**Kick-off: programmable toy humanoid robot**

Our toy brand needs a walking robot for children from five years up. Parents want a first step into programming that needs no phone or computer. A contract factory will build 100,000 a year.

**What it must do**
- Look like an astronaut and stand 250 mm tall.
- Let the child key in a sequence of moves on the robot itself, then carry it out.
- Walk at 30 mm/s or more on smooth hard floors and tables, and turn on the spot.
- Notice an obstacle ahead, turn towards a clap, and have lit eyes and a voice.
- Have arms that take up different poses and stay put. Each hand holds a pencil, 7 to 7.5 mm thick and up to 15 g, with the arm straight out.

**Limits**
- At most 105 mm from front to back with the feet together, to suit our shelf box.
- At most 550 g with cells.
- 6 V from replaceable household cells, with two hours of play from a set.
- Stand on a 5° slope, facing any way.

**Safety and abuse**
- EN 71-1, including its drop test, and EN 62115. The cells must be reachable only with a tool, and the fastener must stay with its cover.
- Withstand a 60 N pull along an arm or a leg.
- Children will twist every joint as far as it goes, and further.

**Factory**
- Line workers change often. The robot must go together without adjustment, and the cells' lead must not fit a motor's socket.

**Cost**
- The shop price is about €45, so the packed toy may cost us €11 at the factory gate. If a function threatens that figure, look for a simpler way to give the child the same play.

**Design reasoning**

**What the brief comes down to**

Three cases size the robot. Walking puts up to the whole weight, 0.455 kg × 9.81 = 4.5 N, on one foot. Posing puts a 15 g pencil about 92 mm from the shoulder. Abuse is 60 N along a limb, plus drops.

**1. Shuffle on driven feet instead of lifting the legs**

A robot that lifts its feet must shift its weight sideways and usually needs several powered joints in each leg. One motor with a crank could walk but not steer. I put one motor in each foot and let the feet roll forward in turn. Opposite directions turn the robot. Two motors do all the walking and turning, which suits the €11.

The legs are 95.6 mm from hip to ankle and swing 8° each way, so a step carries the body 2 × 95.6 × sin 8° = 26.6 mm. At one step every 0.6 s that is 44 mm/s.

**2. Keep the torso upright without a hip motor**

Free hips and ankles alone would let the torso pitch. A link inside each leg, 8.8 mm from the hip-to-ankle line, makes a parallelogram of pelvis, leg and foot. A rocker in the pelvis floor swings one thigh back as the other goes forward, so the torso stays between the feet.

Play is the danger: 0.12 mm on an 8.8 mm crank is 0.8° of tilt at each pivot. A spring in each shin therefore keeps the link taut. The hips stop at 12°, which leaves 4° beyond the stride.

The knee isn't posed, because bending it would pitch the foot. A spring holds it on its stop with 5.2 N × 20 mm = 0.1 N m, and it gives 8° when the leg is pulled.

**3. Fit 81:1 under a 22 mm tyre**

A size 130 motor runs at about 10,000 rpm under load, and 120 rpm at the wheels gives 138 mm/s. The rear foot must roll 53 mm, from behind the other to ahead of it, which takes 0.39 s of the 0.6 s step.

Three equal gear stages would need 43-tooth gears at module 0.5, about 22.4 mm across and so larger than the tyre. Four stages of 10 to 30 teeth keep each gear under 16 mm. The train doubles back, with its second gear loose on the axle's thin end, which keeps the tyres 10 mm ahead of the ankle.

The wheels get 0.032 N m rated and 0.11 N m stalled. With the whole robot on one foot and a friction of 1, the tyres slip at 4.5 N × 11 mm = 0.05 N m, before the motor stalls. The loose acetal gears run on 2 mm steel, and the axle in greased moulded bores.

**4. Carry the cells flat on the back**

AAA cells hold about 1 Ah. When the robot turns, both motors run. At 0.25 A each, and 0.06 A for the electronics, such cells would last 1.8 h at best. AA cells give about 1.5 Ah at that current, so 2.7 h.

Inside the torso, two layers of two cells would be 29 mm deep and take the main board's place. A backpack suits an astronaut. Two layers there would make the robot 106 mm deep. One layer of four gives 91 mm and leaves room above for the keys.

The cells sit behind the ankles, so each toe carries a 17 g steel weight. They lie 45 mm ahead of the ankles, and move the weight line forward by at least 34 g × 45 mm / 455 g = 3 mm. Rollers carry the heels, and a skid 0.6 mm off the floor stops a forward rock.

**5. Pose the arms by hand**

Three more of the same motors in each arm would add 6 × 16.9 = 101 g before any gears and take the robot to 556 g. They would also work against the €11. Squeezed rubber rings hold the joints instead, at an estimated 0.1 N m in shoulder and elbow.

The straight arm needs 0.147 N × 92 mm for the pencil and 0.245 N × 45 mm for itself, 0.025 N m in all. Shoulder swing and wrist turn endlessly, so no twist can break them. That works because no wire enters the arms.

Sprung fingers press a pencil against two seats in the palm. The spring's 2.7 N at 5.6 mm from the knuckle gives about 1.7 N on a rod centred 8.7 mm away.

**6. Let it hear, see and be programmed**

Eight keys, moulded in one silicone mat, sit on the backpack. Two microphones beside them, 34 mm apart, are there to tell left from right, and a third in the chest faces forward. The infrared emitter and receiver look out through separate sleeves, so that light doesn't leak from one to the other inside the chest.

Two leads run down each leg, and two pairs go through the neck, which stops at 45° each way. The cells use a JST PH plug and the motors JST ZH, so they can't be exchanged.

**7. Make it safe to pull and drop**

A 5 mm steel shaft carries both legs, each kept on by a washer and a circlip. At 60 N, taken at the thigh's outer bearing 15 mm from the pelvis, it sees 900 N·mm / 12.3 mm³ = 73 MPa, where soft steel yields at about 200. The wrist hub's neck, 9.4 mm² of acetal, sees 6.4 MPa. A hanging arm bends the shoulder hub's square key harder: 60 N × 16 mm / 25 mm³ = 38 MPa, over half of acetal's yield, so its sharp corners need rounding.

A pull on the foot 10 mm ahead of the ankle puts 60 N × 10 / 8.8 = 68 N on the leg link. That bends its 2 mm pins, at hip and foot, to as much as 68 N × 3.3 mm / 0.79 mm³ = 284 MPa, and a pull at the toe would bend them for good. Both pins must be thicker, and held at their free ends too.

Joint caps are bonded on. The door's screw is captive: its 2.2 mm thread can't slip back through a 1.9 mm hole.

**Making**
- Shells: injection-moulded ABS, mostly 1.5 mm thick with 0.7° of draft. At 100,000 a year the moulds pay for themselves. Upper arms, forearms, thighs and shins are each two shells that mostly pull straight.
- Gears, hubs, links and hip plates: moulded acetal, for low friction.
- Visor: polished PC. Tyres: TPE. Key mat: compression-moulded silicone.
- Axles and hip shaft: cold-headed steel. Toe weights: sawn bar. Contacts: stamped strip. Springs: coiled wire.
- Bought: motors, cells, speaker, switch, pins, rings, circlips and 2.2 mm thread-forming screws.

**Assembly and service**
1. Load gears, case, motor, wheels and rollers on each foot's side cover. Add weight and sole.
2. Build each leg in its open inner shells, lay in the leads and springs, put the link on its two pins in plain view, and close.
3. Build the arms from the hand up, and close the helmet round the neck hub.
4. Fit switch, main board and backpack, still without cells, to the torso's back.
5. Put the legs on the hip shaft with the rocker between them, and lay hips, head and arms in.
6. Plug in and fit the chest. Drive five screws through the empty cell bay.
7. Add cells and door.

The same five screws open the torso for repair.

**Check against the brief**

| Target | Verdict |
|---|---|
| 250 mm tall | Met: 250 mm |
| 105 mm deep | Met: 91 mm, feet together |
| 550 g | Estimated at 455 g; to be weighed |
| 30 mm/s, turns on the spot | 44 mm/s worked out; grip on real floors to be tested |
| Keyed program, obstacle, clap, eyes, voice | Hardware provided; functions to be tested |
| Arms hold a 15 g pencil | 0.025 N m needed against about 0.1; rings to be tested |
| 6 V, two hours | Four AA cells give 6 V; about 2.7 h with both motors running, to be tested |
| 5° slope | Served by the toe weights, heel rollers and toe skids; to be tested, as is whether the idle motors hold the wheels against 0.39 N × 11 mm |
| 60 N pull | Low stress in hip shaft and wrist hub; not shown for the leg links' pins, which must be strengthened, or the shoulder hub; whole limbs to be tested |
| Joints twisted too far | Shoulder swing and wrist have no end stop; the other joints' stops to be tested |
| EN 71-1, EN 62115 | Captive door screw provided; all to be tested |
| No adjustment, safe plugs | Met: nothing is set by hand, and the cells' 2 mm pitch plug doesn't fit a motor's 1.5 mm socket |
| €11 | Not costed, which must be done before moulds are ordered; served by two motors, hand-posed joints and parts shared by both sides |

**Weak spots I accept**
- The toe skid's 0.6 mm catches on raised floor joints, so this is a robot for smooth floors.
- The left and right motor plugs can be swapped. A function test must catch that.
- The microphones' spacing gives at most 0.1 ms between their signals. How the main board times a fraction of that is still to be worked out.
- The hip caps are bonded, so a leg can't be taken off its shaft without breaking one.
- Mirrored limb shells need many moulds.

design.py (build123d, millimetres) builds the pieces and their assembly, and ends with product, the parts list, where each made piece names the folder of its shop programs. Its other words: bodies: what moves as one, the first standing still; joins: how the copies of a body hold; joints: a tree, each at 0 in the pose drawn; stops: copies that meet at the end of a range; loops: pins that close a linkage; couples: gears, screws, belts and cables; rolls: how it runs on the floor; springs: their two ends; cables: drawn only; order: each copy with the way it comes from, and how far; show: about six seconds of the product at work; along: threaded on before the wire is fixed; yearly: how many are made in a year; spec: the ratings, loads, sizes and flows of such a product; drives: what moves each axis; tools: tool points with their payload. Part 1 of 4:

FILE: design.py
"""Programmable toy humanoid robot: a 250 mm astronaut that shuffles on two driven feet and is posed by hand.

Legs, feet and arms are drawn from the side (x back, y up, z outward, left side); head, torso and shoulders
from the front (x to the robot's left, y up, z forward). Every moulding is pulled along its own z.
"""
import math
from bisect import bisect
from functools import cache
from itertools import accumulate

from build123d import *


# ---------------------------------------------------------------- sizes

WALL = 1.5
DRAFT = 0.7
SHUT_OFF = 3  # the lean of an opening's edges, where the halves of its mould close on each other
CORNER_R, ROOT_R = WALL / 2, 0.4  # inside corners between walls, and at the feet of ribs, bosses and stubs
PLAY = 0.25  # on the diameter of a moulded running fit
CLOSE_PLAY = 0.12  # of the greased pivots of the legs, and of the gears
GAP = 0.3  # between shells that move on each other
GRIP, PIN_GRIP = 0.04, 0.02  # interference of a pressed stem or knurled shaft, and of a 2 mm pin

# Skeleton, standing straight: (back from the torso's seam, height)
HIP, KNEE, ANKLE = (5.5, 129), (-10.5, 92.5), (0.5, 33.5)
HEAD_HEIGHT = 227.5
SHOULDER_AT, SHOULDER_TILT = (26.9, 55.7), 14  # on the torso's side, from the hip's height
LIFT_AT = 13  # from the torso's side to the lift hinge
ARM_OFFSET = 4.2  # the arm's middle plane, outward of the lift hinge
ELBOW, WRIST = (1.5, -36.5), (0, -29.5)  # each from the joint before
KNUCKLE = (-21, 3.2)  # down the hand, and toward its back
KNEE_AT = (KNEE[0] - HIP[0], KNEE[1] - HIP[1])
ANKLE_AT = (ANKLE[0] - KNEE[0], ANKLE[1] - KNEE[1])
LEG_LENGTH = math.dist(HIP, ANKLE)
LEG_LEAN = math.degrees(math.atan2(HIP[0] - ANKLE[0], HIP[1] - ANKLE[1]))

# Ranges, and the pose; side 1 is the robot's left. Shoulders and wrists turn all round, so no twist can break them.
RANGE = dict(neck=(-45, 45), swing=None, lift=(0, 80), elbow=(0, 90), wrist=None, grip=(0, 45), hip=(-12, 12), knee=(-8, 0))
NECK_POSE, STRIDE, GRIP_POSE = -15, 8, {1: 15, -1: 0}
ARM_POSE = {1: dict(swing=12, lift=0, elbow=42, wrist=-38), -1: dict(swing=-17, lift=2, elbow=44, wrist=52)}

# Screw joints: 2.2 mm thread-forming screws, each two diameters or more in its boss
SCREW_D, SCREW_L, LONG_SCREW_L, SCREW_HEAD = 2.2, 6.5, 9.5, (4.2, 1.8)
DOOR_SCREW_L, DOOR_THREAD_L, DOOR_NECK_D, DOOR_PITCH = 10, 4.4, 1.6, 0.8  # a captive screw: its thread is too wide to come back through the door
PILOT_D, PASS_D, BOSS_D, SINK_D, WELL_D, SEAT, SPIGOT = 1.7, 2.5, 4.4, 4.7, 6.9, 1.5, 0.8

# Swivel hubs of neck, shoulders and wrists, with their friction rings
HUBS = dict(neck=dict(shank=14.2, ring=(12, 1.5), bore=8, key=10.6, flange=17.4, rib=12, collar=2.2),
            shoulder=dict(shank=9.2, ring=(7, 1.5), bore=4, key=6.2, flange=12.4, rib=9.4, collar=0),
            wrist=dict(shank=5.3, ring=(4, 1), bore=1.8, key=3.6, flange=8, rib=6.6, collar=0))
BEARING_AT, HUB_RING_AT, BEARING_END, HUB_END = 3.8, 5, 6.2, 7.8  # depths under the face that a hub enters
COLLAR_D, NECK_LUG, NECK_STOP = 22, [(3.9, 7.2), (3.87, 9.2), (2.3, 10.77)], 2.2

# Elbows and knees
BARREL_R, CAP_D, CAP_HIGH = 5.6, 11, 1.8
TRUNNION_D, STEM_D, HINGE_RING, HINGE_GLAND = 5.2, 3, (5, 1.5), (7.5, 1.85)
HOLLOW_D = 8  # the hollow on the inner side

# Helmet, from its centre: rows of (height, half width, depth in front, depth behind, fullness)
HELMET = [(-28.5, 12, 17, 11.5, 2.2), (-24, 16.2, 21.6, 15, 2.25), (-18, 19.2, 23.6, 18.2, 2.25), (-9, 21.8, 24.8, 21, 2.2), (0, 22.8, 25, 22, 2.1)]
HELMET_TOP, HELMET_BASE = 22.8, -27
EAR_HEIGHT, EAR_D, EAR_OUT, EAR_CROWN = -2, 17, 25.8, 3.2
WINDOW = [(14.3, -21.6, 9.5), (19.4, -6, 30), (18.2, 14.4, 13)]
WINDOW_EDGE = 0.3  # its edge is rounded, where it would run out to a feather at the cheeks
VISOR_THICK, FACE_RIM, FACE_WALL = 2.6, 7, 1.2
FACE_FINS, FIN_THICK = (-13, 8.5), 1.6  # heights of the two pairs of fins behind the face
GOGGLES = [(0, -3.6, 1.5), (5, -6, 3), (14.2, -6, 5), (14.2, 5, 5)]
EYE, EYE_FLOOR, EYE_BOARD_AT = (8, -0.5), 14, 8.7
HELMET_SCREW, JAW_PIN = (6.5, 17.4), (11, -24)
SPEAKER_AT, SPEAKER_D = (0, -2, -11.5), 28

# Torso, from the hip's height
TORSO_TOP, TORSO_BACK, PELVIS_HALF, WAIST = 69, 18.5, 14, 13.4
TORSO = [(PELVIS_HALF, -14.5, 2), (PELVIS_HALF, WAIST, 0.6), (27.6, WAIST, 2), (30.2, 42.5, 3), (23.6, TORSO_TOP, 2.2)]
WAIST_BAND = (16.8, 0.6, 23.5, 15)  # its upper edge, how far it stands back, and from where to where it runs out in front
CHEST = [(-17, 3), (-14, 10.8), (-9, 16.1), (0, 19.1), (11, 21.9), (23, 24.7), (36, 27.2), (46, 27.8), (57, 26.5), (71, 21.5)]  # (height, depth)
CHEST_AXIS = -22.5  # the chest is turned about an upright axis behind it
CHEST_FACETS = [[(18.7, 66.4, 19.9), (24, 44.4, 22.1), (30.6, 44.4, 16.1)], [(25.4, 37, 20.6), (24.2, 16, 17), (29, 16, 12.6)]]
CHEST_BROW, UNDER_BROW = ((0, 67, 23.4), (20, 67, 23.4), (0, 69.6, 19.4)), ((0, 67, 23.4), (20, 67, 23.4), (0, 69.6, 20.2))
BACK_FACETS = [[(29, 17, -14.5), (26.4, 17, -18.5), (31.2, 42.5, -14.5)], [(0, -14.5, -13.5), (9, -14.5, -13.5), (0, -11, -18.5)]]
OVERLAY = 1.4  # chest plate and pelvis cover lie on the torso
PLATE = [(23.5, 36.2, 1), (30, 44.3, 1), (24.4, 66.4, 1), (22.4, 68.6, 1)]
PLATE_BEVELS = [[(36, 26.3), (39, 27.95)], [(68.8, 21.65), (65, 24.65)]]  # along its lower and upper edge: (height, depth)
PLATE_CORNER = [(24.2, 37.1, 20.7), (28.5, 42.4, 18.5), (24.9, 41.8, 21.1)]
COVER, COVER_PROUD = [(13.8, -13, 2.5), (14.4, 11), (14.6, 22.6, 6), (9.8, 35, 6), (7.6, 53, 7.3)], 0.4
POD, POD_CROWN, POD_DOME = [(0, 30.2, 9), (8, 34.4, 3), (5.6, 50.8, 5.2)], (0, 43, 29.7), 30
POD_POST, POD_POST_D, POD_END = (4.8, 40.8), 2.2, 22.4  # a post carries its gate through the chest's wall, and ends level with the sleeves
RECEIVER_AT, EMITTER_AT, CHEST_MIC_AT = (0, 37.4), (0, 44.3), (0, 57.2)
TORSO_SCREWS = [(13.3, 55), (-13.3, 55), (21.8, 21), (-21.8, 21), (0, 8.2)]
PLATE_SCREWS, PLATE_SEAT, COVER_SCREWS = [(12, 46.5), (-12, 46.5)], 1.1, [(0, 24, 14.5), (0, -2, 9)]
SENSOR_BOARD_AT, MAIN_BOARD_AT, MAIN_SCREWS = 18, -9.5, [(21.3, 29.4), (-21.3, 29.4)]
SWITCH_AT, LEG_WIRE_AT = (0, -7.2), (-1, 8.4)  # the leads' place is taken from the hip
CELL_WINDOW, KEY_WINDOW = (15.2, 20.6, 44.4, 51.2), (-7, 7, 63, 66.8)  # through pack and torso, for a JST PH 2 and a JST SH 10 plug
CELL_LEAD_WAY, ACCESS_D = (15.6, 17.2, 16), 5.4  # in the floor of the bay: a slot for one lead, and holes for the torso's screws

# Backpack, from the hip's height
PACK = [(5.5, -3.6, 4.5), (9, 1.3, 1), (29.3, 1.3, 3.5), (29.3, 63, 3.5), (25.6, 69, 6), (25.2, 77, 8), (20.5, 85.4, 3.5)]
PACK_FRONT, PACK_SEAM, PACK_BACK, DOOR_TOP = -TORSO_BACK - 0.05, -35, -42.5, 61.6
PACK_SLOPE = [(0, 62, PACK_BACK), (10, 62, PACK_BACK), (0, 85.4, -37.3)]
PACK_BROW = [(0, 76.5, PACK_FRONT), (10, 76.5, PACK_FRONT), (0, 85.4, -22.6)]
CELL_D, CELL_L, CELL_PITCH, CELL_FIRST, CELL_AT = 14.3, 50.3, 14.6, 10.3, -27.5  # IEC R6 (AA); the bay takes 14.5 x 50.5
CONTACT_AT, CONTACT_THICK, CONTACT_HIGH, DIMPLE = 27, 0.3, 14.9, (3, 0.7)
CONTACT_EYE, CONTACT_HOLE, CONTACT_CORNER = (4.5, -13.3), 1, 0.3
CELL_PLUS = CONTACT_AT - CONTACT_THICK - DIMPLE[1]  # a cell's plus end stands on a dimple
CELL_SPRING = (9, 4, 0.5, 9)  # base, top, wire and free length: 3.4 to 4.2 N on cells of 49.2 to 50.5, and the bay's ribs stop a cell before it is solid
CONTACTS = {1: [(0, 1), (1, 2), (3, 1)], -1: [(0, 2), (2, 2)]}  # at each end of the bay: (first cell, cells)
PACK_SCREWS = [(x, CELL_FIRST + CELL_PITCH * k) for k in (0.5, 2.5) for x in (4.6, -4.6)]
DOOR_SCREW, KEYPAD_SCREWS, KEY_BOARD_SCREWS, KEY_BOARD_AT = (0, 0.4), [(19.6, 66.4), (-19.6, 66.4)], [(17.4, 72.6), (-17.4, 72.6)], -31
KEYS, KEY_SIZE = [(7 * (k - 1.5), y) for y in (72.8, 78.8) for k in range(4)], (5.2, 4)
PACK_MICS, MAT_THICK, KEY_ROOM = [(17, 79), (-17, 79)], 2.8, 1.9  # the key switches are 1.6 high, and travel 0.25
MIC_SEAL, MIC_PORT = (2, 1), 2  # a ring seals each clap microphone to its own port
DOOR_WEB, DOOR_HOLE = 1, 1.9  # the door's screw threads itself through this once

# Boards, in the coordinates of the torso or the head
BOARD_THICK, BOARD_HOLE, LEAD_HOLE, LEAD_PITCH = 1, 2.4, 0.9, 2.54
MAIN_BOARD = [(14.3, 16, 1), (14.3, 26, 1), (24.7, 26, 1), (24.7, 44, 1), (14.3, 44, 1), (14.3, 50.8, 1)]
SENSOR_BOARD = [(15.4, 30.5, 1), (15.4, 50.5, 1), (7, 50.5, 1), (7, 61.4, 1)]
KEY_BOARD, EYE_BOARD = [(20.6, 69.2, 1), (20.6, 82.6, 2.5)], [(12, -10.5, 1), (12, 3.5, 1)]
SOCKETS = dict(cells=(21.3, 38.4), switch=(0, 19.4), left=(9.6, 19.6), right=(-9.6, 19.6), head=(-8.6, 47.4), keys=(6, 47.4), chest=(-21.4, 38.4))  # on the main board
MOTOR_PLUG_PITCH = 1.5  # JST ZH, which the cells' JST PH plug does not fit
CHEST_SOCKET, KEY_SOCKET, EYE_SOCKET = (-9.6, 35), (7.6, 76.4), (0, -7)
MIC_D, MIC_HIGH, IR_AT, EYE_LED_AT = 6, 2.7, 21.3, 11.2
SWITCH, SWITCH_LEVER, SWITCH_TRAVEL = (8.6, 4.4, 4.5), (2, 1.5, 4), 2

# Shoulder, along the swing axis
SHOULDER_HIGH, SHOULDER_DEEP, SHOULDER_LONG, SHOULDER_CLEAR = 13.2, 15.4, 25, 12.8
TONGUE_THICK, TONGUE_NECK, TONGUE_BAR, KNOB_ANGLE, LIFT_HUB = 4.8, 8, (-19.5, -15.5), -8, (9.8, 3.2)
SHUTTER, SLOT_SCOOP = (10.3, 64), (5.6, 0.7)  # its radius and angle; the hollow at the slot's end
LIFT_JOINT = -LIFT_HUB[1] - 0.2 - SPIGOT

# Arms: outlines from the lift hinge and from the elbow
ARM_HALF, ARM_DEEP, ARM_EDGE, ELBOW_KNUCKLE = 7.6, 9.5, 2, 3.7
UPPER_ARM = [(-ARM_DEEP, ELBOW[1] + 6.1), (ELBOW[0], ELBOW[1] + 0.05), (ARM_DEEP, ELBOW[1] + 0.05), (ARM_DEEP, -6.5), (-ARM_DEEP, -6.5)]
FOREARM = [(-ARM_DEEP, WRIST[1]), (ARM_DEEP, WRIST[1]), (ARM_DEEP, -0.05), (0, -0.05), (-6.15, -11.1), (-ARM_DEEP, -14)]
ARM_SCREW, FOREARM_SCREWS, ARM_JOINT = (0, -23.6), [(2.2, -10.2), (-2.4, -17)], -1
ARM_RIB = 1.2

# Hand, down from the wrist: rows of (distance, front edge of the back, of the palm, rear edge, height of the back, depth of the palm, fullness)
HAND = [(-1, -8.2, -8, 8.2, 6.2, 6.2, 2.8), (4, -13.4, -11, 11.6, 8.8, 8, 2.9), (9, -16.2, -12.2, 13.3, 9.8, 8.4, 3.1),
        (15, -15.6, -12.6, 14, 9.6, 7.4, 3.6), (22, -14.2, -12.6, 14.1, 8.6, 4.6, 4.1)]
HAND_END, BACK_END, HAND_PANEL, HAND_PIP = -20.4, -21.5, (-9, 9.5, -17.6, -4.5, 2.5), (-6.6, -15.2)
SCALLOP = (6, 6.9, 1.6)  # of the back's edge over each finger: from and to what height, and its radius
HAND_SCREW, HAND_JOINT, HAND_SEAT = (-4.8, -9.4), -4.5, 1.2
FINGER = [KNUCKLE, (-29, 3.3), (-33.2, -3.2), (-31.4, -9.8)]  # joints of a finger: (y, z)
FINGER_PITCH, FINGER_THICK, FINGER_DRAW = 6.2, 4.4, 40
KNUCKLE_EYE, KNUCKLE_PIN_L, TAIL, TAIL_ANGLE = (5.2, 2.2), 22, (8.2, 6, 2.4), 25
FINGER_PAD, PALM_SEATS = [(-30.8, 0.2), (-28.27, -3.2), (-27.53, -7.4), (-31.4, -9.4), (-33, -3.2)], (-21.5, -22.8)  # they clamp a rod of 6 to 8
THUMB, THUMB_AT, THUMB_WIDE = [(-9.2, -4), (-13.6, -7.8), (-21, -10.6), (-28.5, -10.4)], -14.9, 6.6
THUMB_TONGUE = 7.8  # its width
SPRING_AT, SPRING_SEAT, SPRING_D, SPRING_WIRE, SPRING_FREE, SPRING_COILS = -15.4, -5.5, 4, 0.4, 12, 7
REFILL_D, REFILL_L, REFILL_TIP, REFILL_CAP = 7.5, 140, 33, 13
REFILL_AT, REFILL_SKEW, REFILL_BELOW = (0, -25.99, -3.9), 6, 75  # where it crosses the left hand, and how far its ball is from there

# Thigh from the hip, shin from the knee; z from the robot's middle
LEG_IN, LEG_OUT, THIGH_SEAM, SHIN_SEAM = 5.3, 34.8, 16.6, 31.4
THIGH = [(-25.5, -28.2, 1), (-20, -36.2), (-6.5, -36, 2), (1.6, -32, 3.5), (18.9, 13, 13), (-7.8, 13, 12.5), (-21.1, -12, 40)]  # the rear round is centred on the hip, and swings clear of the backpack
THIGH_BEVEL = 3
THIGH_STEP = 14.3  # the thigh stands back to here beside the pelvis
PELVIS_ROOM = [(-32, -8.5), (-14, -17.6, 8), (25, -19), (25, 20), (-32, 20)]
KNEE_KNUCKLE = (THIGH_STEP, 27.8)
THIGH_SCREWS = [(-17.3, -24, 16.6), (5.6, -7.2, 18)]  # (x, y, joint)
SHIN = [(-3.4, -58), (12, -57), (20, -53.6), (29.6, -53, 1), (28.6, -39, 40), (24.8, -24, 3), (13.5, -16.3, 1), (8.26, 0.63), (3, 0.55), (-4.5, -1), (-9.8, -7.6, 1)]
SHIN_RIBS = [(23.5, 31, -38), (9.5, 15, -13), (-11, -5.4, -18)]  # their ends locate the outer shell
SHIN_SCREW, SHIN_JOINT, ANKLE_JOINT, SHIN_FLOOR = (1.5, -34), 23, 17, LEG_IN + WALL
ANKLE_R, ANKLE_IN, ANKLE_OUT, ANKLE_TUBE = 9.5, 3, 42.5, (8.6, 31.1)
HIP_CAP_D, HIP_SHAFT = 17, (5, 68.6)
HIP_SEAT, HIP_RECESS_D, WASHER = 31.4, 11.4, (5.3, 10, 1)  # under the cap, a washer and a circlip keep each leg on
CIRCLIP, CIRCLIP_AT, CIRCLIP_GROOVE = (0.6, 1.1, 2.5), 32.55, (4.8, 0.7)  # DIN 471, 5 x 0.6: its thickness, width and lugs
CRANK, LINK_AT, LINK_THICK, LINK_EYE, PIN_D, LINK_PIN_L, HIP_PIN_L = 8.8, 19.7, 4, (5, 6), 2, 22, 12  # the parallelogram
LINK = [(-CRANK, 0, 2), (-9.2, -12, 3), (-9.2, -23.5, 2.7), (-12.9, -34, 2.2), (-12.8, -42, 2.4), (-6.4, -68, 4), (-8.6, -82, 3.4),
        (ANKLE[0] - HIP[0] - CRANK, ANKLE[1] - HIP[1], 2)]  # its middle line and half width
HIP_PLATE, HIP_PLATE_AT, HIP_STOP_D, HIP_SLEEVE_D = (-CRANK - 3.2, 4.4, 4.4), 12.35, 4.2, 7.6  # the plate's front, rear and half height
ROCKER_AT, ROCKER_HUB, ROCKER_THICK, ROCKER_BALL, ROCKER_NECK = 10.7, 12, 4, 5.4, 4.2  # under the hip shaft
ROCKER_ARM = THIGH_STEP + WALL

# One kind of spring, 0.55 N/mm, lies across the shin at knee and ankle
LEG_SPRING, LEG_SPRING_FREE, LEG_SPRING_COILS = (5.5, 0.5), 20, 8
KNEE_SPRING, KNEE_SEATS = (-20, 13.8), (1.5, 12)  # its (y, z) and its ends, from the knee: 0.1 N m returns the knee to its stop
KNEE_STOP = (3.5, -25.4, -23.2)  # the face that ends the knee's stretch: x, and from y to y
ANKLE_SPRING, ANKLE_SEATS = (14, 11.6), (-0.4, 15.8)  # from the ankle: 0.035 N m takes up the leg's play, and draws the stride together
MAST_CREST_D, SEAT_LIP = 4, 1.2

# Foot, from the floor under the ankle
FOOT_IN, FOOT_SEAM, SOLE_CLEAR, NOTCH = 2, 5, 1.2, (-16.8, 29.8)
INSTEP = [(-35, 30.4, 50), (-49.6, 22.6, 2)]
FOOT = [(-52.9, 10), (31, 10), (21.5, 35.2, 2), (4.4, 36.6), (3, NOTCH[1]), NOTCH, (NOTCH[0], 35.1), *INSTEP]
FOOT_FACETS = [[(-52, 13.8, 34.8), (-11, 13.8, 43.3), (-11, 24, 42.3)], [(-11, 13.8, 43.3), (26, 22, 44), (0, 37, 41.6)],
               [(-49.6, 22.6, 30.2), (-15, 35.4, 32), (-13, 26, 41.6)], [(-52.2, 13.8, 32.6), (-49.6, 22.6, 30), (-48, 13.8, 35.8)]]
SOLE = [(-49.8, SOLE_CLEAR, 1.5), (24.6, SOLE_CLEAR, 1.5), (30.6, 17, 3), (27.4, 23, 1), (-2.5, 23, 3), (-9.5, 13.8, 1), (-52.4, 13.8), (-54.6, 11.4, 1)]
SOLE_FACETS = [[(-50, 1.2, 36.4), (-54, 11.2, 37.6), (-11, 11.2, 47)], [(-11, 1.2, 45.4), (-11, 20, 47.3), (28, 20, 46.8)]]
SOLE_BEVELS = [[(-9, 23, 44.4), (28, 23, 44.4), (0, 20.6, 47.2)], [(-52, 13.8, 35.2), (-11, 13.8, 44), (-11, 11.4, 47)]]
SOLE_OPENING = [(-39.4, 9), (25.4, 9), (25.4, 25), (-3.5, 25), (-10.5, 15.8), (-39.4, 15.8)]  # under the upper, at the side cover
SOLE_LEDGE = [(26, 41.8), (-11, 41.4), (-40, 35.1)]  # where that opening ends, in plan: (x, z)
WHEEL_WAY, IDLER_WAY = (7.9, 3.3), (3.9, 6.5)  # half length and height of each, at its closed end
GROOVES, GROOVE_WIDE, GROOVE_HIGH = (-3.5, 6, 15.5), 4.6, 11
FOOT_COVER = [(-49.6, SOLE_CLEAR, 1.5), (24.6, SOLE_CLEAR, 1.5), (30.6, 17, 3), (26.2, 22.8), (21.5, 35.2, 2), (0, 37, 10), (-15, 35.6, 20), *INSTEP, (-52.6, 11.4, 2)]
TOE_SCREW, UPPER_SCREW, HEEL_SCREW, SOLE_SEAT = (-44, 18.6, 7), (17.4, 30, 30), (26.1, 16.4), 1.2  # (x, y, joint)
WEIGHT_AT, WEIGHT = (-45.1, 7.5), (9.525, 30)  # ballast against the cells on the back
SKID = (-47.6, -44.6, 0.6)  # under the toe, just off the floor

# Foot drive: four greased spur stages of 10 to 30, 81 to 1; the axle turns at 120 rpm in greased bores
# The train doubles back, its second gear loose on the axle, so that the tyres stand near the ankle and carry over half the weight.
MODULE, PINION_TEETH, WHEEL_TEETH, SHIFT, CENTRES = 0.5, 10, 30, 0.3, 10.1
ADDENDUM, MOTOR_ADDENDUM, BEARING_PLAY = {PINION_TEETH: 0.95, WHEEL_TEETH: 1.2}, 0.65, 0.15  # the motor's pinion, 5.95 across, passes the motor's seat
TRAIN_ANGLES, GEAR_AT, GEAR_STEP, GEAR_WIDE = (170, -10, 10, 7), 6.2, 2.5, 2.2
GEAR_GATE, GATE_SINK = (4.9, 0), 0.6  # on the gear's web
TYRE_D, RIM_D, TYRE_WIDE, WHEEL_L, WHEELS_AT = 22, 18, 7.2, 7.3, 20.7
AXLE_AT, AXLE, AXLE_STEP, SHAFT_FOOT, PIN_CHAMFER = (-10, TYRE_D / 2), (3, 32), (10.5, 11.4), 3.2, 0.2
SHAFT_L = {1: 16, 3: 10}
IDLER_D, IDLER_L, IDLERS_AT, IDLERS_END, IDLER_PIN_L = 7, 11.9, 16.5, 41.2, 40
IDLER_AT = (22, IDLER_D / 2)
CASE = [(-29.6, 3.1, 9.5), (-17.6, 3.1, 2), (-14.4, 1.3, 3), (-5.6, 1.3, 3), (-2.4, 3.1, 2), (4.2, 3.1, 5), (15.2, 11.2, 4), (15.2, 22.5, 5), (-29.6, 22.5, 9.5)]
CASE_WALL, CASE_TOP, CASE_STEP, CASE_SCREWS = 1.2, 18.5, -0.5, [(-31.6, 6.2), (20.4, 21.5)]
MOTOR_AT, MOTOR_D, MOTOR_FLATS, MOTOR_L, MOTOR_BOSS, MOTOR_SHAFT_L = 14.1, 20.1, 15.1, 25, 6.1, 9  # size 130, its flats upright
MOTOR_REAR_ROOM = 11  # clear about its axis behind the end cap: some makes have a rear bearing of 10 x 2.3, and a shaft end 3.6 long
DRIVE = dict(rated=0.032, peak=0.11, speed=720)  # N m and degrees a second at the wheels: 0.25 A, and 0.63 A stalled; 90% through each stage
PAYLOAD = 0.015

# ---------------------------------------------------------------- drafted shapes

CUT, UP = Mode.SUBTRACT, (Align.CENTER, Align.CENTER, Align.MIN)
SLOPE, LEAN = math.tan(math.radians(DRAFT)), math.tan(math.radians(SHUT_OFF))


def polar(radius, angle, centre=(0, 0)):
    return centre[0] + radius * math.cos(math.radians(angle)), centre[1] + radius * math.sin(math.radians(angle))


def both_sides(half):
    """A whole outline from its +x half, which runs upward."""
    return half + [(-x, *rest) for x, *rest in reversed(half) if x]


def oblong(x0, x1, y0, y1, *radius):
    return [(x0, y0, *radius), (x1, y0, *radius), (x1, y1, *radius), (x0, y1, *radius)]


def contour(outline, z, inset=0.0):
    """The edges of an anticlockwise outline of corners (x, y) or (x, y, radius), set in by inset."""
    corners, edges = [], []
    for k, (x, y, *radius) in enumerate(outline):
        a = (Vector(x, y) - Vector(*outline[k - 1][:2])).normalized()
        b = (Vector(*outline[(k + 1) % len(outline)][:2]) - Vector(x, y)).normalized()
        turn = math.atan2(a.cross(b).Z, a.dot(b))
        tip = Vector(x, y, z) + Vector(-a.Y - b.Y, a.X + b.X) * inset / (1 + a.dot(b))
        r = max(radius[0] - inset * math.copysign(1, turn), 0.3) if radius else 0
        run = r * math.tan(abs(turn) / 2)
        corners.append((tip - a * run, tip + (b - a).normalized() * r * (1 / math.cos(turn / 2) - 1), tip + b * run, r))
    for (start, middle, end, r), following in zip(corners, corners[1:] + corners[:1]):
        if r:
            edges.append(Edge.make_three_point_arc(start, middle, end))
        edges.append(Edge.make_line(end, following[0]))
    return edges


def tiers(outline, *levels):
    """A solid through the outline at each (z, inset)."""
    rings = [contour(outline, z, inset) for z, inset in levels]
    faces = [Face(Wire(rings[0])), Face(Wire(rings[-1]))]
    for low, high in zip(rings, rings[1:]):
        for a, b in zip(low, high):
            flat = a.geom_type == GeomType.LINE
            faces.append(Face(Wire.make_polygon([a @ 0, a @ 1, b @ 1, b @ 0])) if flat else Face.make_surface_from_curves(a, b))
    return Solid(Shell(faces)).fix()


def slab(outline, z0, z1, inset=0.0, slope=SLOPE):
    """The outline at z0, narrowing by the draft toward z1."""
    return tiers(outline, (z0, inset), (z1, inset + abs(z1 - z0) * slope))


def rib(outline, z0, z1, slope=SLOPE):
    """The outline at its free end z0, widening by the draft toward its root z1."""
    return tiers(outline, (z0, 0), (z1, -abs(z1 - z0) * slope))


def tub(outline, rim, top, bevel=0.0, wall=0.0, slope=SLOPE):
    """A half shell's body from its rim to its bevelled top; with wall, the room inside, which runs 1 past the rim."""
    way, past = math.copysign(1, top - rim), bool(wall)
    lean = (abs(top - rim) - bevel) * slope
    if bevel - 0.59 * wall < 0.3:
        return slab(outline, rim - way * past, top - way * wall, wall - past * SLOPE)
    return tiers(outline, (rim - way * past, wall - past * SLOPE), (top - way * (bevel + 0.41 * wall), lean + wall), (top - way * wall, lean + bevel + 0.41 * wall))


def peg(at, d, z0, z1, taper=1):
    """A round pin or core pin of diameter d at z0. It narrows by the draft toward z1; with taper -1 it widens, with 0 it is straight."""
    base, length = Plane((*at, z0), z_dir=(0, 0, z1 - z0)), abs(z1 - z0)
    return Solid.make_cone(d / 2, d / 2 - taper * length * SLOPE, length, base) if taper else Solid.make_cylinder(d / 2, length, base)


def turned(profile, at=(0, 0)):
    """A profile of (radius, z) revolved about z."""
    face = Face(Wire.make_polygon([(r, 0, z) for r, z in profile]))
    return Pos(*at) * Solid.revolve(face, 360, Axis.Z)


def rod(d, start, end):
    start, end = Vector(start), Vector(end)
    return Solid.make_cylinder(d / 2, (end - start).length, Plane(start, z_dir=end - start))


def cuboid(x0, x1, y0, y1, z0, z1):
    return Solid.make_box(abs(x1 - x0), abs(y1 - y0), abs(z1 - z0), Plane((min(x0, x1), min(y0, y1), min(z0, z1))))


def faceted(solid, facets, inside, wall=0.0):
    """The solid less what lies outside each plane through three points, moved in by wall."""
    for a, b, c in facets:
        normal = (Vector(b) - Vector(a)).cross(Vector(c) - Vector(a)).normalized()
        normal *= math.copysign(1, normal.dot(Vector(a) - Vector(inside)))
        solid = solid.split(Plane(Vector(a) - normal * wall, z_dir=normal), Keep.BOTTOM)
    return solid


def paired(facets):
    return facets + [[(-x, y, z) for x, y, z in facet] for facet in facets]


def one(shape):
    """The single solid that a boolean leaves."""
    (solid,) = shape.solids()
    return solid


def softened(solid, radius, where):
    """Rounds the solid's edges whose middle point passes the test."""
    return one(solid.fillet(radius, [e for e in solid.edges() if where(e @ 0.5)]))


def pocket(room, rim, radius=CORNER_R):
    """A room with all its corners rounded, but for those of its open rim at that z."""
    return softened(one(room), radius, lambda p: abs(p.Z - rim) > 0.01)


def rooted(outline, tip, floor):
    """A rib with the outline at its tip, which runs into a flat floor with a round."""
    under = floor + math.copysign(0.3, floor - tip)
    solid = one(rib(outline, tip, under).fuse(tiers(outline, (floor, -2 * ROOT_R), (under, -2 * ROOT_R))))
    return one(solid.fillet(ROOT_R, [edge for face in solid.faces() for wire in face.inner_wires() for edge in wire.edges()]))


def handed(build):
    """Lets a function that draws a left-hand piece give its mirror image too, for side -1."""
    left = cache(build)
    return cache(lambda side=1: left() if side > 0 else left().mirror(Plane.XY))


def arc_slot(radius, start, end, wide, z0, z1):
    """A curved slot about the origin, between the centres of its round ends."""
    mid, half = (start + end) / 2, wide / 2
    at = lambda r, angle: Vector(*polar(r, angle), z0)
    cap = lambda angle, way: Edge.make_three_point_arc(at(radius - half, angle), at(radius, angle) + Vector(*polar(half, angle + 90 * way)), at(radius + half, angle))
    sides = [Edge.make_three_point_arc(at(r, start), at(r, mid), at(r, end)) for r in (radius - half, radius + half)]
    return Solid.extrude(Face(Wire([*sides, cap(start, -1), cap(end, 1)])), (0, 0, z1 - z0))


def prism(points, along):
    return Solid.extrude(Face(Wire.make_polygon(points)), along)


# ---------------------------------------------------------------- moulded features, added to the piece in hand


def within(solid, limit):
    return solid if limit is None else one(solid.intersect(limit))


def cove(at, d, tip, floor, taper=1, radius=ROOT_R):
    """The round in which a post, of diameter d at its tip and drafted as a peg is, runs into a flat floor."""
    way = math.copysign(1, tip - floor)
    r, top, under = d / 2 + taper * SLOPE * (abs(tip - floor) - radius) - 0.02, floor + way * radius, floor - way * 0.3
    arc = Edge.make_tangent_arc((r + radius, 0, floor), (-1, 0, 0), (r, 0, top))
    back = Wire.make_polygon([arc @ 1, (r - 0.3, 0, top), (r - 0.3, 0, under), (r + radius, 0, under), arc @ 0], close=False)
    return Pos(*at) * Solid.revolve(Face(Wire([arc, *back.edges()])), 360, Axis.Z)


def boss(at, tip, root, limit=None, deep=None, floor=None):
    """A boss for a screw, from its tip to its root in the wall, with its pilot hole. floor: the flat face that it is rounded into."""
    way = math.copysign(1, root - tip)
    add(within(peg(at, BOSS_D, tip, root, -0.75), limit))
    if floor is not None:
        add(cove(at, BOSS_D, tip, floor, 0.75))
    add(pilot(at, tip, way, deep or min(abs(root - tip) - 0.6, 16)), mode=CUT)


def pilot(at, tip, way, deep):
    r = PILOT_D / 2
    return turned([(0, tip), (r + 0.25, tip), (r, tip + way * 0.4), (r - 0.0095 * deep, tip + way * deep), (0, tip + way * deep)], at)


def sink(at, joint, way, seat=SEAT):
    """The counterbore and the hole that a screw passes, on the way side of the joint."""
    r, far = SINK_D / 2, 40
    return turned([(0, joint), (PASS_D / 2, joint), (PASS_D / 2, joint + way * seat), (r, joint + way * seat), (r + far * SLOPE, joint + way * far), (0, joint + way * far)], at)


def well(at, joint, root, limit=None, spigot=SPIGOT, seat=SEAT):
    """A screw well from the wall down to the joint, with a socket that centres the boss of the other shell."""
    way = math.copysign(1, root - joint)
    add(within(peg(at, WELL_D, joint - way * spigot, root, -1), limit))
    if spigot:
        add(peg(at, BOSS_D + 0.15, joint, joint - way * 2 * spigot, -5), mode=CUT)
    add(sink(at, joint, way, seat), mode=CUT)


def key_bar(kind, start, end, play=0.0):
    """The square key of a hub, along x and standing on a corner."""
    r = (HUBS[kind]["key"] + play) / math.sqrt(2)
    return prism([(start, r, 0), (start, 0, r), (start, -r, 0), (start, 0, -r)], (end - start, 0, 0))


def hub_way(kind):
    return rod(HUBS[kind]["shank"] + PLAY + 0.05, (-1, 0, 0), (BEARING_END + 0.8, 0, 0))


def hub_bearing(kind, place, way, reach, limit=None, stops=()):
    """Half the bearing of a swivel hub, whose x points into the shell: a rib behind the wall, the bore, and a stop at each y given."""
    hub = HUBS[kind]
    add(within(place * rib(oblong(BEARING_AT, BEARING_END, -hub["rib"], hub["rib"]), 0, way * reach), limit))
    for y in stops:
        add(within(place * rib(oblong(BEARING_END - 0.5, HUB_END + 0.3, *sorted((y, y + math.copysign(NECK_STOP, y)))), way * 2, way * reach), limit))
    add(place * hub_way(kind), mode=CUT)
    add(place * rod(hub["flange"] + 0.6, (BEARING_END + 0.05, 0, 0), (HUB_END + 1, 0, 0)), mode=CUT)


def trunnion(at, root, tip):
    """The hollow stub on which an elbow or a knee turns; the outer one takes the cap's stem."""
    way = math.copysign(1, tip - root)
    r = TRUNNION_D / 2
    add(turned([(0, root - way * 0.5), (r, root - way * 0.5), (r - SLOPE * abs(tip - root), tip - way * 0.4), (r - 0.4, tip), (0, tip)], at))
    add(cove(at, TRUNNION_D, tip, root, 0))
    add(stem_hole(at, tip, way), mode=CUT)


def stem_hole(at, tip, way, d=STEM_D, deep=4.6):
    """It has a lead-in, narrows by the draft, and grips straight over its last 2.8."""
    r, drafted = (d - (GRIP if d > PIN_D else PIN_GRIP)) / 2, deep - 2.8
    mouth = [(r + drafted * SLOPE, tip - way * 0.3), (r, tip - way * drafted)] if deep > 4.7 else [(r, tip - way * 0.3)]
    return turned([(0, tip + way), (r + 0.35, tip + way), (r + 0.35, tip), *mouth, (r, tip - way * deep), (0, tip - way * deep)], at)


def ear_hollow(face, deep):
    return peg((0, 0), HOLLOW_D, face + deep, face - 1, -2)


def ear_bore(inner, outer, rings, play=PLAY):
    """The bore in a hinge's ear, from its inner face, with a lead-in and the gland of its friction rings."""
    way, r, deep = math.copysign(1, outer - inner), (TRUNNION_D + play) / 2, rings * HINGE_GLAND[1]
    wide = HINGE_GLAND[0] / 2 + deep * SLOPE / 2 if rings else r
    gland = [(wide - deep * SLOPE, inner + way * deep), (r, inner + way * deep)] if rings else []
    add(turned([(0, inner - way), (wide + 0.25, inner - way), (wide + 0.25, inner), (wide, inner + way * 0.3), *gland,
                (r - 0.01 * abs(outer - inner), outer + way), (0, outer + way)]), mode=CUT)


# ---------------------------------------------------------------- sculpted shapes


def section(x, y0, y1, high, n, base, slope):
    """Half a superellipse across x, from y0 to y1, standing on z = base; it leans in by the draft."""
    y, half, rise = (y0 + y1) / 2, (y1 - y0) / 2, high - base
    lean = min(slope * abs(rise), 0.6 * half)
    turns = [k * math.pi / 400 for k in range(401)]
    ups = [abs(math.sin(t)) ** (2 / n) if 0 < k < 400 else 0 for k, t in enumerate(turns)]
    fine = [Vector(x, y + (half - lean * u) * math.copysign(abs(math.cos(t)) ** (2 / n), math.cos(t)), base + rise * u) for t, u in zip(turns, ups)]
    run = [0, *accumulate((b - a).length for a, b in zip(fine, fine[1:]))]
    spots = [(bisect(run, s := run[-1] * k / 12) - 1, s) for k in range(1, 12)]
    points = [fine[0], *(fine[i] + (fine[i + 1] - fine[i]) * ((s - run[i]) / (run[i + 1] - run[i])) for i, s in spots), fine[-1]]
    ways = [Vector(0, -lean, way * rise).normalized() * (run[-1] / 12) for way in (1, -1)]
    return Wire([Edge.make_spline(points, ways, parameters=list(range(13)), scale=False), Edge.make_line((x, y0, base), (x, y1, base))])


def even(rows, count):
    """Rows at even steps, on curves that pass through the given ones and never overshoot them."""
    steps = [math.hypot(b[0] - a[0], max(abs(v - u) for u, v in zip(a[1:4], b[1:4]))) for a, b in zip(rows, rows[1:])]
    rates = [[(v - u) / h for u, v in zip(a, b)] for a, b, h in zip(rows, rows[1:], steps)]
    slopes = [rates[0], *([2 * p * q / (p + q) if p * q > 0 else 0 for p, q in zip(a, b)] for a, b in zip(rates, rates[1:])), rates[-1]]
    out = []
    for i in range(count):
        s, k = i * sum(steps) / (count - 1), 0
        while k < len(steps) - 1 and s > steps[k]:
            s, k = s - steps[k], k + 1
        t, h = s / steps[k], steps[k]
        out.append([(1 + 2 * t) * (1 - t) ** 2 * a + t * (1 - t) ** 2 * h * p + t * t * (3 - 2 * t) * b + t * t * (t - 1) * h * q
                    for a, b, p, q in zip(rows[k], rows[k + 1], slopes[k], slopes[k + 1])])
    return out


def sculpted(rows, way, wall=0.0, dome=None, count=14):
    """A half body lofted along x through rows (x, y0, y1, height, fullness), on the +z or -z side; with wall, the room inside.
    dome: (x of its tip, fullness there, its own fullness across and in height) closes the last row."""
    laid = []
    for k, (x, y0, y1, high, n) in enumerate(rows):
        a, b = rows[max(k - 1, 0)], rows[min(k + 1, len(rows) - 1)]
        thick = [wall * math.hypot(1, (b[i] - a[i]) / (b[0] - a[0])) for i in (1, 2, 3)]
        laid.append((x, y0 + thick[0], y1 - thick[1], high - thick[2], n))
    if dome:
        (x, y0, y1, high, n), (tip, last, across, up) = laid[-1], dome
        for t in (0.15, 0.3, 0.45, 0.6, 0.72, 0.82, 0.9, 0.95, 0.98, 0.995, 0.9992):
            f, g = ((1 - t**power) ** (1 / power) for power in (across, up))
            if f > 0.09:
                laid.append((x + (tip - wall - x) * t, y0 * f, y1 * f, high * g, n + (last - n) * t))
    laid = even(laid, count)
    near = [(laid[max(k - 1, 0)], laid[min(k + 1, count - 1)]) for k in range(count)]
    steep = [min(math.hypot(1, (b[2] - a[2]) / (b[0] - a[0])), 3) for a, b in near]
    return Solid.make_loft([section(x, y0, y1, way * high, n, -way * 0.3 * bool(wall), 0.026 * s) for (x, y0, y1, high, n), s in zip(laid, steep)])


# ---------------------------------------------------------------- feet

TRAIN = list(accumulate(TRAIN_ANGLES, lambda at, angle: polar(CENTRES, angle, at), initial=AXLE_AT))  # axle, three gears, motor
ANKLE_ON_FOOT, LINK_PIN_AT = (0, ANKLE[1]), (-CRANK, ANKLE[1])
COVER_FLOOR = FOOT_IN + WALL


def gear_level(k):
    """The inner face of the large gear on shaft k of the train."""
    return GEAR_AT + (3 - k) * GEAR_STEP


@cache
def foot_body(wall=0.0):
    return faceted(tub(FOOT, FOOT_SEAM, 50, wall=wall), FOOT_FACETS, (0, 20, 10), wall)


@cache
def sole_body(wall=0.0):
    toe, heel = (faceted(tub(SOLE, FOOT_SEAM, 50, wall=wall), SOLE_FACETS + [bevel], (0, 10, 10), wall) for bevel in reversed(SOLE_BEVELS))
    step = prism([(-9.6 + wall, 13.8, 0), (-20 + wall, 0, 0), (40, 0, 0), (40, 30, 0), (2.6 + wall, 30, 0)], (0, 0, 60))
    return one(toe.fuse(heel.intersect(step).solid()).clean())


def ankle_recess(grow=0.0):
    return peg(ANKLE_ON_FOOT, 2 * (ANKLE_R + GAP + grow), ANKLE_TUBE[1] - grow, 60, -1)


def ankle_bore(end):
    return peg(ANKLE_ON_FOOT, WELL_D + CLOSE_PLAY, sum(ANKLE_TUBE) / 2, end, -1)


def link_lug(z0, z1, draft=slab):
    return draft(oblong(-CRANK - 2.6, -2.6, NOTCH[1] - 0.8, ANKLE[1] + 2.6, 1.5), z0, z1)


def ankle_mast(z0, z1, draft=slab):
    """It stands up into the shin. The ankle's spring rocks on its round crest, between two lips."""
    y, half, back = ANKLE[1] + ANKLE_SPRING[0], LEG_SPRING[0] / 2 + 0.7, ANKLE_SEATS[0] - 1
    tip, crest, r = back + 3.2, ANKLE_SEATS[0] - MAST_CREST_D / 2, MAST_CREST_D / 2
    outline = [(back - 2.8, ANKLE[1] + 2), (back + 1.6, ANKLE[1] + 2), (back, y - half - SEAT_LIP), (tip, y - half - SEAT_LIP), (tip, y - half), (back, y - half),
               (back, y + half), (tip, y + half), (tip, y + half + SEAT_LIP), (back - 2.8, y + half + SEAT_LIP, 1.5)]
    return [draft(outline, z0, z1), within(peg((crest, y), 2 * r, z0, z1, 1 if draft is slab else -1), cuboid(crest, 9, y - 9, y + 9, 0, 30))]


@handed
def make_foot_upper():
    with BuildPart() as foot:
        add(foot_body())
        add(foot_body(WALL).cut(ankle_recess(1.2)), mode=CUT)
        add(slab([(-60, 0), (40, 0), (40, 23), *SOLE[4:6], (-60, 13.8)], FOOT_SEAM - 1, 50, -0.05), mode=CUT)  # it stands on the sole
        add(ankle_recess(), mode=CUT)
        add(peg(ANKLE_ON_FOOT, 2 * (ANKLE_R + GAP), ANKLE_TUBE[0], FOOT_SEAM - 1, -1), mode=CUT)
        add(peg(ANKLE_ON_FOOT, 10.4, *ANKLE_TUBE))
        add(link_lug(ANKLE_TUBE[0], LINK_AT - LINK_EYE[1] / 2 - GAP))  # lug of the link's pin
        add(ankle_mast(ANKLE_TUBE[0], ANKLE_SPRING[1] + 3.2))
        add([ankle_bore(0), ankle_bore(40)], mode=CUT)
        add(stem_hole(LINK_PIN_AT, LINK_AT - LINK_EYE[1] / 2 - GAP, 1, PIN_D, 9), mode=CUT)
        add(slab(oblong(6.4, 11.8, 33, 40), FOOT_SEAM - 1, 27), mode=CUT)  # the motor's leads and their plug pass here
        for (*at, joint), deep in ((TOE_SCREW, 19), (UPPER_SCREW, 10)):
            boss(at, joint, 46, foot_body(0.7), deep)
    return foot.part


def sole_groove(x, grow=0.0):
    half = GROOVE_WIDE / 2 + grow
    return tiers([(x - half, -3), (x + half, -3), (x + half, GROOVE_HIGH + grow, half - 0.1), (x - half, GROOVE_HIGH + grow, half - 0.1)], (44.6 - grow, 0.7), (48, -0.6))


def sole_openings():
    """The opening under the upper, and the ways for the wheels and the idlers. They widen toward the side cover."""
    rim, (wheel, low), (idler, high) = FOOT_SEAM - 1, WHEEL_WAY, IDLER_WAY
    plan = prism([(x, 0, z) for x, z in [(SOLE_LEDGE[-1][0], 0), (SOLE_LEDGE[0][0], 0), *SOLE_LEDGE]], (0, 30, 0))
    return [within(slab(SOLE_OPENING, rim, 43, slope=LEAN), plan),
            rib(oblong(AXLE_AT[0] - wheel, AXLE_AT[0] + wheel, SOLE_CLEAR, low), WHEELS_AT + 2 * WHEEL_L + 0.8, rim, LEAN),
            rib([(IDLER_AT[0] - idler, SOLE_CLEAR), (SOLE[1][0], SOLE_CLEAR), (SOLE[1][0] + 2, high), (IDLER_AT[0] - idler, high)], IDLERS_END + 0.2, rim, LEAN)]


def sole_ear():
    """It stands up inside the upper, where the toe's screw clamps it to the side cover."""
    x, y, joint = TOE_SCREW
    return slab([(x - 4, 12.8), (x + 4, 12.8), (x + 4, y + 4, 3.9), (x - 4, y + 4, 3.9)], FOOT_SEAM, joint + SPIGOT)


def toe_socket():
    x, y, joint = TOE_SCREW
    return turned([(0, FOOT_SEAM), (PASS_D / 2, FOOT_SEAM), (PASS_D / 2, joint), (BOSS_D / 2 + 0.08, joint), (BOSS_D / 2 + 0.35, joint + SPIGOT), (0, joint + SPIGOT)], (x, y))


@handed
def make_sole():
    x, y = TRAIN[4]
    with BuildPart() as sole:
        add(sole_body())
        add(sole_body(WALL).cut(slab(oblong(GROOVES[0] - 3.4, GROOVES[-1] + 3.4, -3, GROOVE_HIGH + 1.2), 50, 43.3)), mode=CUT)
        add([sole_groove(at) for at in GROOVES], mode=CUT)
        add([sole_ear(), slab(oblong(*SKID, SOLE_CLEAR + 1.2, 0.7), FOOT_SEAM, 31)])
        add(toe_socket(), mode=CUT)
        add(within(peg(WEIGHT_AT, WEIGHT[0] + 2.4, 17, 45, -1), sole_body(0.7)))  # socket of the toe weight
        add(within(rib(oblong(-57, WEIGHT_AT[0], 0, 14), 17, 45), sole_body(0.7)))
        add(peg(WEIGHT_AT, WEIGHT[0] + 0.15, COVER_FLOOR + WEIGHT[1] + 0.4, FOOT_SEAM - 1, -0.8), mode=CUT)
        add(within(peg(WEIGHT_AT, WEIGHT[0] - 2, 30, 45), sole_body(WALL)), mode=CUT)
        add(sole_openings(), mode=CUT)
        add(within(peg(IDLER_AT, 4.2, IDLERS_END + 0.1, 50, -1), sole_body(0.2)))
        add(peg(IDLER_AT, PIN_D + 0.1, 35, SHAFT_FOOT + IDLER_PIN_L + 0.3, 0), mode=CUT)
        for s in (1, -1):  # two ribs on the motor's end cap hold it in
            add(within(rib(oblong(*sorted((x + s * MOTOR_REAR_ROOM / 2, x + s * (MOTOR_REAR_ROOM / 2 + 1.2))), y - 2.2, y + 2.2), MOTOR_AT + MOTOR_L + 0.1, 50), sole_body(0.7)))
        add(within(tiers(oblong(HEEL_SCREW[0] - 2, 31, HEEL_SCREW[1] - 1.85, HEEL_SCREW[1] + 1.85, 1.5), (FOOT_SEAM, 0), (48, -0.38)), sole_body(0.7)))
        add(within(tiers(oblong(25.1, 31, HEEL_SCREW[1], 24), (11, 0), (48, -0.45)), sole_body(0.7)))
        add(pilot(HEEL_SCREW, FOOT_SEAM, 1, 16), mode=CUT)
    return sole.part


def foot_cover_body(wall=0.0):
    return tub(FOOT_COVER, FOOT_SEAM, FOOT_IN, 1.2, wall)


@handed
def make_foot_cover():
    """The foot's inner side; it carries the shafts of the gears, and closes their case."""
    with BuildPart() as cover:
        add(foot_cover_body())
        add(foot_cover_body(WALL), mode=CUT)
        lip = slab(FOOT_COVER, FOOT_IN + 1, FOOT_SEAM + 2, WALL + 0.15).cut(slab(FOOT_COVER, FOOT_SEAM + 3, FOOT_IN, WALL + 1.2))
        add(within(lip, cuboid(-32, -22, 26, 36, 0, 10)))  # tabs that locate the upper and the sole
        add(cuboid(-41, -36.5, SOLE_CLEAR + WALL + 0.1, SOLE_CLEAR + WALL + 1.2, FOOT_IN + 1, FOOT_SEAM + 1.5))
        add(peg(ANKLE_ON_FOOT, 2 * (ANKLE_R + GAP), FOOT_IN - 1, FOOT_SEAM + 3, 0), mode=CUT)
        add(cuboid(AXLE_AT[0] - 8, AXLE_AT[0] + 8, 0, 3.3, COVER_FLOOR, FOOT_SEAM + 1), mode=CUT)  # the gear case comes down here
        add(within(peg(WEIGHT_AT, WEIGHT[0] + 3.4, FOOT_SEAM, FOOT_IN + 1, 0), foot_cover_body(0.7)))
        add(peg(WEIGHT_AT, WEIGHT[0] + PLAY, COVER_FLOOR, FOOT_SEAM + 0.5, -5), mode=CUT)
        for k in (1, 2, 3):
            add(peg(TRAIN[k], 3.8, gear_level(k) - 0.2, FOOT_IN + 1, -1))
        for k in SHAFT_L:
            add(stem_hole(TRAIN[k], gear_level(k) - 0.2, 1, PIN_D, gear_level(k) - 0.2 - SHAFT_FOOT), mode=CUT)
        add(stem_hole(AXLE_AT, gear_level(2) - 0.2, 1, PIN_D + GRIP + CLOSE_PLAY, gear_level(2) - 0.05 - SHAFT_FOOT), mode=CUT)
        add(peg(IDLER_AT, 4, IDLERS_AT - 0.2, FOOT_IN + 1, -1))
        add(stem_hole(IDLER_AT, IDLERS_AT - 0.2, 1, PIN_D, IDLERS_AT - 0.2 - SHAFT_FOOT), mode=CUT)
        for at in CASE_SCREWS:
            boss(at, MOTOR_AT - SEAT, FOOT_IN + 1)
        well(UPPER_SCREW[:2], UPPER_SCREW[2], FOOT_IN + 1)
        for at in (TOE_SCREW[:2], HEEL_SCREW):
            well(at, FOOT_SEAM, FOOT_IN + 1, foot_cover_body(0.5), 0, SOLE_SEAT)
    return cover.part


def case_body(wall=0.0):
    return one(tub(CASE, COVER_FLOOR, CASE_TOP, wall=wall).cut(rib(oblong(CASE_STEP - wall, 30, -5, 30), MOTOR_AT - wall, 25)))

def case_wings(z0, z1, draft=slab):
    """The two screw lugs and the motor's seat, which stand out from the case."""
    (x, y), jaw = TRAIN[4], MOTOR_FLATS / 2 + 1.5
    lugs = [Pos(*at) * Rot(0, 0, math.degrees(math.atan2(toward[1] - at[1], toward[0] - at[0]))) * draft([(-2.6, -2.6, 2.5), (reach, -2.6), (reach, 2.6), (-2.6, 2.6, 2.5)], z0, z1)
            for at, toward, reach in zip(CASE_SCREWS, (TRAIN[1], TRAIN[4]), (5.2, 8.8))]
    return lugs + [draft(oblong(x - jaw, x + jaw, y - 4.6, y + 4.6), z0, z1)]


@handed
def make_gear_case():
    (x, y), jaw = TRAIN[4], MOTOR_FLATS / 2 + 0.1
    tips = {k: gear_level(k) + GEAR_WIDE + GEAR_STEP + 0.4 for k in SHAFT_L}
    with BuildPart() as case:
        add(case_body())
        add(case_wings(MOTOR_AT - SEAT, MOTOR_AT))
        add([within(pad, tiers(CASE, (COVER_FLOOR, -0.03), (MOTOR_AT, -0.16))) for pad in case_wings(MOTOR_AT - SEAT, 2, rib)])  # the wall leans the other way under them
        add([slab(oblong(*sorted((x + s * jaw, x + s * (jaw + 1.3))), y - 4.5, y + 4.5), MOTOR_AT, WHEELS_AT - 0.4) for s in (1, -1)])  # jaws on the motor's flats
        add(case_body(CASE_WALL), mode=CUT)
        add([peg(TRAIN[1], 4.1, tips[1], CASE_TOP - 0.5, -1), peg(TRAIN[1], 4.3, CASE_TOP - 0.6, WHEELS_AT - 0.4)])
        add(within(peg(TRAIN[3], 3.8, tips[3], CASE_TOP, -1), case_body(0.5)))
        add([stem_hole(TRAIN[k], tip, -1, PIN_D + 0.15, SHAFT_FOOT + SHAFT_L[k] + 0.1 - tip) for k, tip in tips.items()], mode=CUT)
        add(peg(AXLE_AT, 6, CASE_TOP - 0.5, WHEELS_AT - 0.2))
        add(stem_hole(AXLE_AT, CASE_TOP - CASE_WALL, -1, AXLE[0] + GRIP + BEARING_PLAY, 5), mode=CUT)
        add(Pos(x, y) * through_bore(MOTOR_BOSS + 0.15, MOTOR_AT, MOTOR_AT - 2), mode=CUT)
        add([peg(at, PASS_D, MOTOR_AT - 2, MOTOR_AT + 1, 0) for at in CASE_SCREWS], mode=CUT)
    return case.part


def gear_teeth(teeth, shift, z0, z1, addendum=None):
    """An involute spur gear, 20 degrees, with a tooth on +x."""
    pitch = MODULE * teeth / 2
    base, tip, root = pitch * math.cos(math.radians(20)), pitch + MODULE * ((addendum or ADDENDUM[teeth]) + shift), pitch - MODULE * (1.25 - shift)
    involute = lambda r: math.degrees(math.tan(a := math.acos(min(base / r, 1))) - a)
    half = lambda r: math.degrees((math.pi / 2 + 2 * shift * math.tan(math.radians(20)) - 0.06) / teeth) + involute(pitch) - involute(r)
    radii, edges = (root, (max(base, root) + tip) / 2 - 0.15, tip), []
    for k in range(teeth):
        up, down = ([polar(r, 360 * k / teeth + s * half(r)) for r in radii] for s in (-1, 1))
        edges += [Edge.make_three_point_arc(*up), Edge.make_line(up[2], down[2]), Edge.make_three_point_arc(*down[::-1]),
                  Edge.make_line(down[0], polar(root, 360 * (k + 1) / teeth - half(root)))]
    return Pos(0, 0, z0) * Solid.extrude(Face(Wire(edges)), (0, 0, z1 - z0))


def through_bore(d, z0, z1):
    """A bore with a lead-in at z0."""
    way = math.copysign(1, z1 - z0)
    return turned([(0, z0), (d / 2 + 0.25, z0), (d / 2, z0 + way * 0.3), (d / 2, z1), (0, z1)])


def gate_sink():
    """Keeps the stub of a gear's gate off the gear beside it."""
    return peg(GEAR_GATE, 2, GATE_SINK, 0, -10)


@cache
def make_motor_pinion():
    with BuildPart() as pinion:
        add(gear_teeth(PINION_TEETH, SHIFT, -0.6, GEAR_WIDE + 1.4, MOTOR_ADDENDUM))
        add(turned([(2.4, -0.6), (3.4, -0.6), (3.4, 0.4)]), mode=CUT)  # leads it into mesh
        add(through_bore(PIN_D - GRIP, GEAR_WIDE + 1.4, -0.6), mode=CUT)
    return pinion.part


@cache
def make_compound_gear():
    with BuildPart() as gear:
        add(gear_teeth(WHEEL_TEETH, -SHIFT, 0, GEAR_WIDE))
        add(gear_teeth(PINION_TEETH, SHIFT, GEAR_WIDE, GEAR_WIDE + GEAR_STEP + 0.2))
        add([through_bore(PIN_D + CLOSE_PLAY, end, GEAR_WIDE) for end in (0, GEAR_WIDE + GEAR_STEP + 0.2)], mode=CUT)
        add(gate_sink(), mode=CUT)
    return gear.part


@cache
def make_axle_gear():
    high = CASE_TOP - CASE_WALL - 0.2 - gear_level(0)
    with BuildPart() as gear:
        add(gear_teeth(WHEEL_TEETH, -SHIFT, 0, GEAR_WIDE))
        Cylinder(3.2, high, align=UP)
        add([through_bore(AXLE[0] - GRIP, 0, high), gate_sink()], mode=CUT)
    return gear.part


@cache
def make_wheel():
    r = RIM_D / 2
    with BuildPart() as wheel:
        with BuildSketch(Plane.XZ):
            Polygon((0, 0), (r + 0.6, 0), (r + 0.57, 0.9), (r, 0.9), (r - 0.07, TYRE_WIDE - 0.4), (r - 0.4, TYRE_WIDE), (r - 1.3, TYRE_WIDE), (r - 1.4, WALL),
                    (3.1, WALL), (3, WHEEL_L), (0, WHEEL_L), align=None)
        revolve(axis=Axis.Z)
        add(stem_hole((0, 0), 0, -1, AXLE[0], WHEEL_L), mode=CUT)
    return wheel.part


@cache
def make_tyre():
    """Two lie back to back between the flanges of their wheels. Forced, they slip on the rims, as a clutch would."""
    with BuildPart() as tyre:
        with BuildSketch(Plane.XZ) as section:
            Polygon((RIM_D / 2 - 0.2, 0.9), (TYRE_D / 2, 0.9), (TYRE_D / 2 - 0.06, TYRE_WIDE), (RIM_D / 2 - 0.27, TYRE_WIDE), align=None)
            fillet(section.vertices().sort_by(Axis.X)[-2:], 0.7)
        revolve(axis=Axis.Z)
    return tyre.part


@cache
def make_idler_roller():
    with BuildPart() as idler:
        with BuildSketch(Plane.XZ):
            Polygon((0, 0), (IDLER_D / 2 - 0.4, 0), (IDLER_D / 2, 0.4), (IDLER_D / 2 - 0.03, 3.6), (IDLER_D / 2 - 0.4, 4), (2.25, 4), (2.15, IDLER_L), (0, IDLER_L), align=None)
        revolve(axis=Axis.Z)
        add(through_bore(PIN_D + 0.2, 0, IDLER_L), mode=CUT)
    return idler.part


@cache
def make_pin(d, length):
    with BuildPart() as pin:
        Cylinder(d / 2, length, align=UP)
        chamfer(pin.edges().filter_by(GeomType.CIRCLE), PIN_CHAMFER)
    return pin.part


def axle_profile():
    r, c, (low, high), length = AXLE[0] / 2, PIN_CHAMFER, AXLE_STEP, AXLE[1]
    return [(0, 0), (PIN_D / 2 - c, 0), (PIN_D / 2, c), (PIN_D / 2, low), (r, high), (r, length - c), (r - c, length), (0, length)]


@cache
def make_axle():
    """Its thin end carries the second gear. Drawn plain, but knurled where the last gear and the wheels are pressed on"""
    with BuildPart() as axle:
        with BuildSketch(Plane.XZ):
            Polygon(*axle_profile(), align=None)
        revolve(axis=Axis.Z)
    return axle.part


@cache
def make_toe_weight():
    with BuildPart() as weight:
        Cylinder(WEIGHT[0] / 2, WEIGHT[1], align=UP)
    return weight.part


# ---------------------------------------------------------------- legs


def knuckle_joint(body, at, z0, z1, wall):
    """A link's end with the middle knuckle from z0 to z1, and room on both sides for the ears of the next link."""
    ears = [(peg(at, 2 * (BARREL_R + GAP + wall), z - way * wall, z + way * 20, -1), z + way * 20) for z, way in ((z0, -1), (z1, 1))]
    return body.cut(*(room if wall else pocket(room, rim, ROOT_R) for room, rim in ears))


def knuckle_step(at, face, way):
    """The wall round the room of an ear, as it stands in the link's hollow, carried on to the seam."""
    return peg(at, 2 * (BARREL_R + GAP + WALL - 20 * SLOPE), face - way * (WALL + 20), face + way * 20, -1)


@cache
def thigh_body(way, wall=0.0):
    body = tub(THIGH, THIGH_SEAM, LEG_OUT, THIGH_BEVEL, wall, 1.6 * SLOPE) if way > 0 else tub(THIGH, THIGH_SEAM, LEG_IN, 0.8, wall).cut(tiers(PELVIS_ROOM, (THIGH_STEP + wall, -wall), (0, -wall - 0.2)))
    barrel = peg(KNEE_AT, 2 * (BARREL_R - wall), THIGH_SEAM - way * bool(wall), KNEE_KNUCKLE[way > 0] - way * wall)
    return one(knuckle_joint(body, KNEE_AT, *KNEE_KNUCKLE, wall).fuse(barrel))
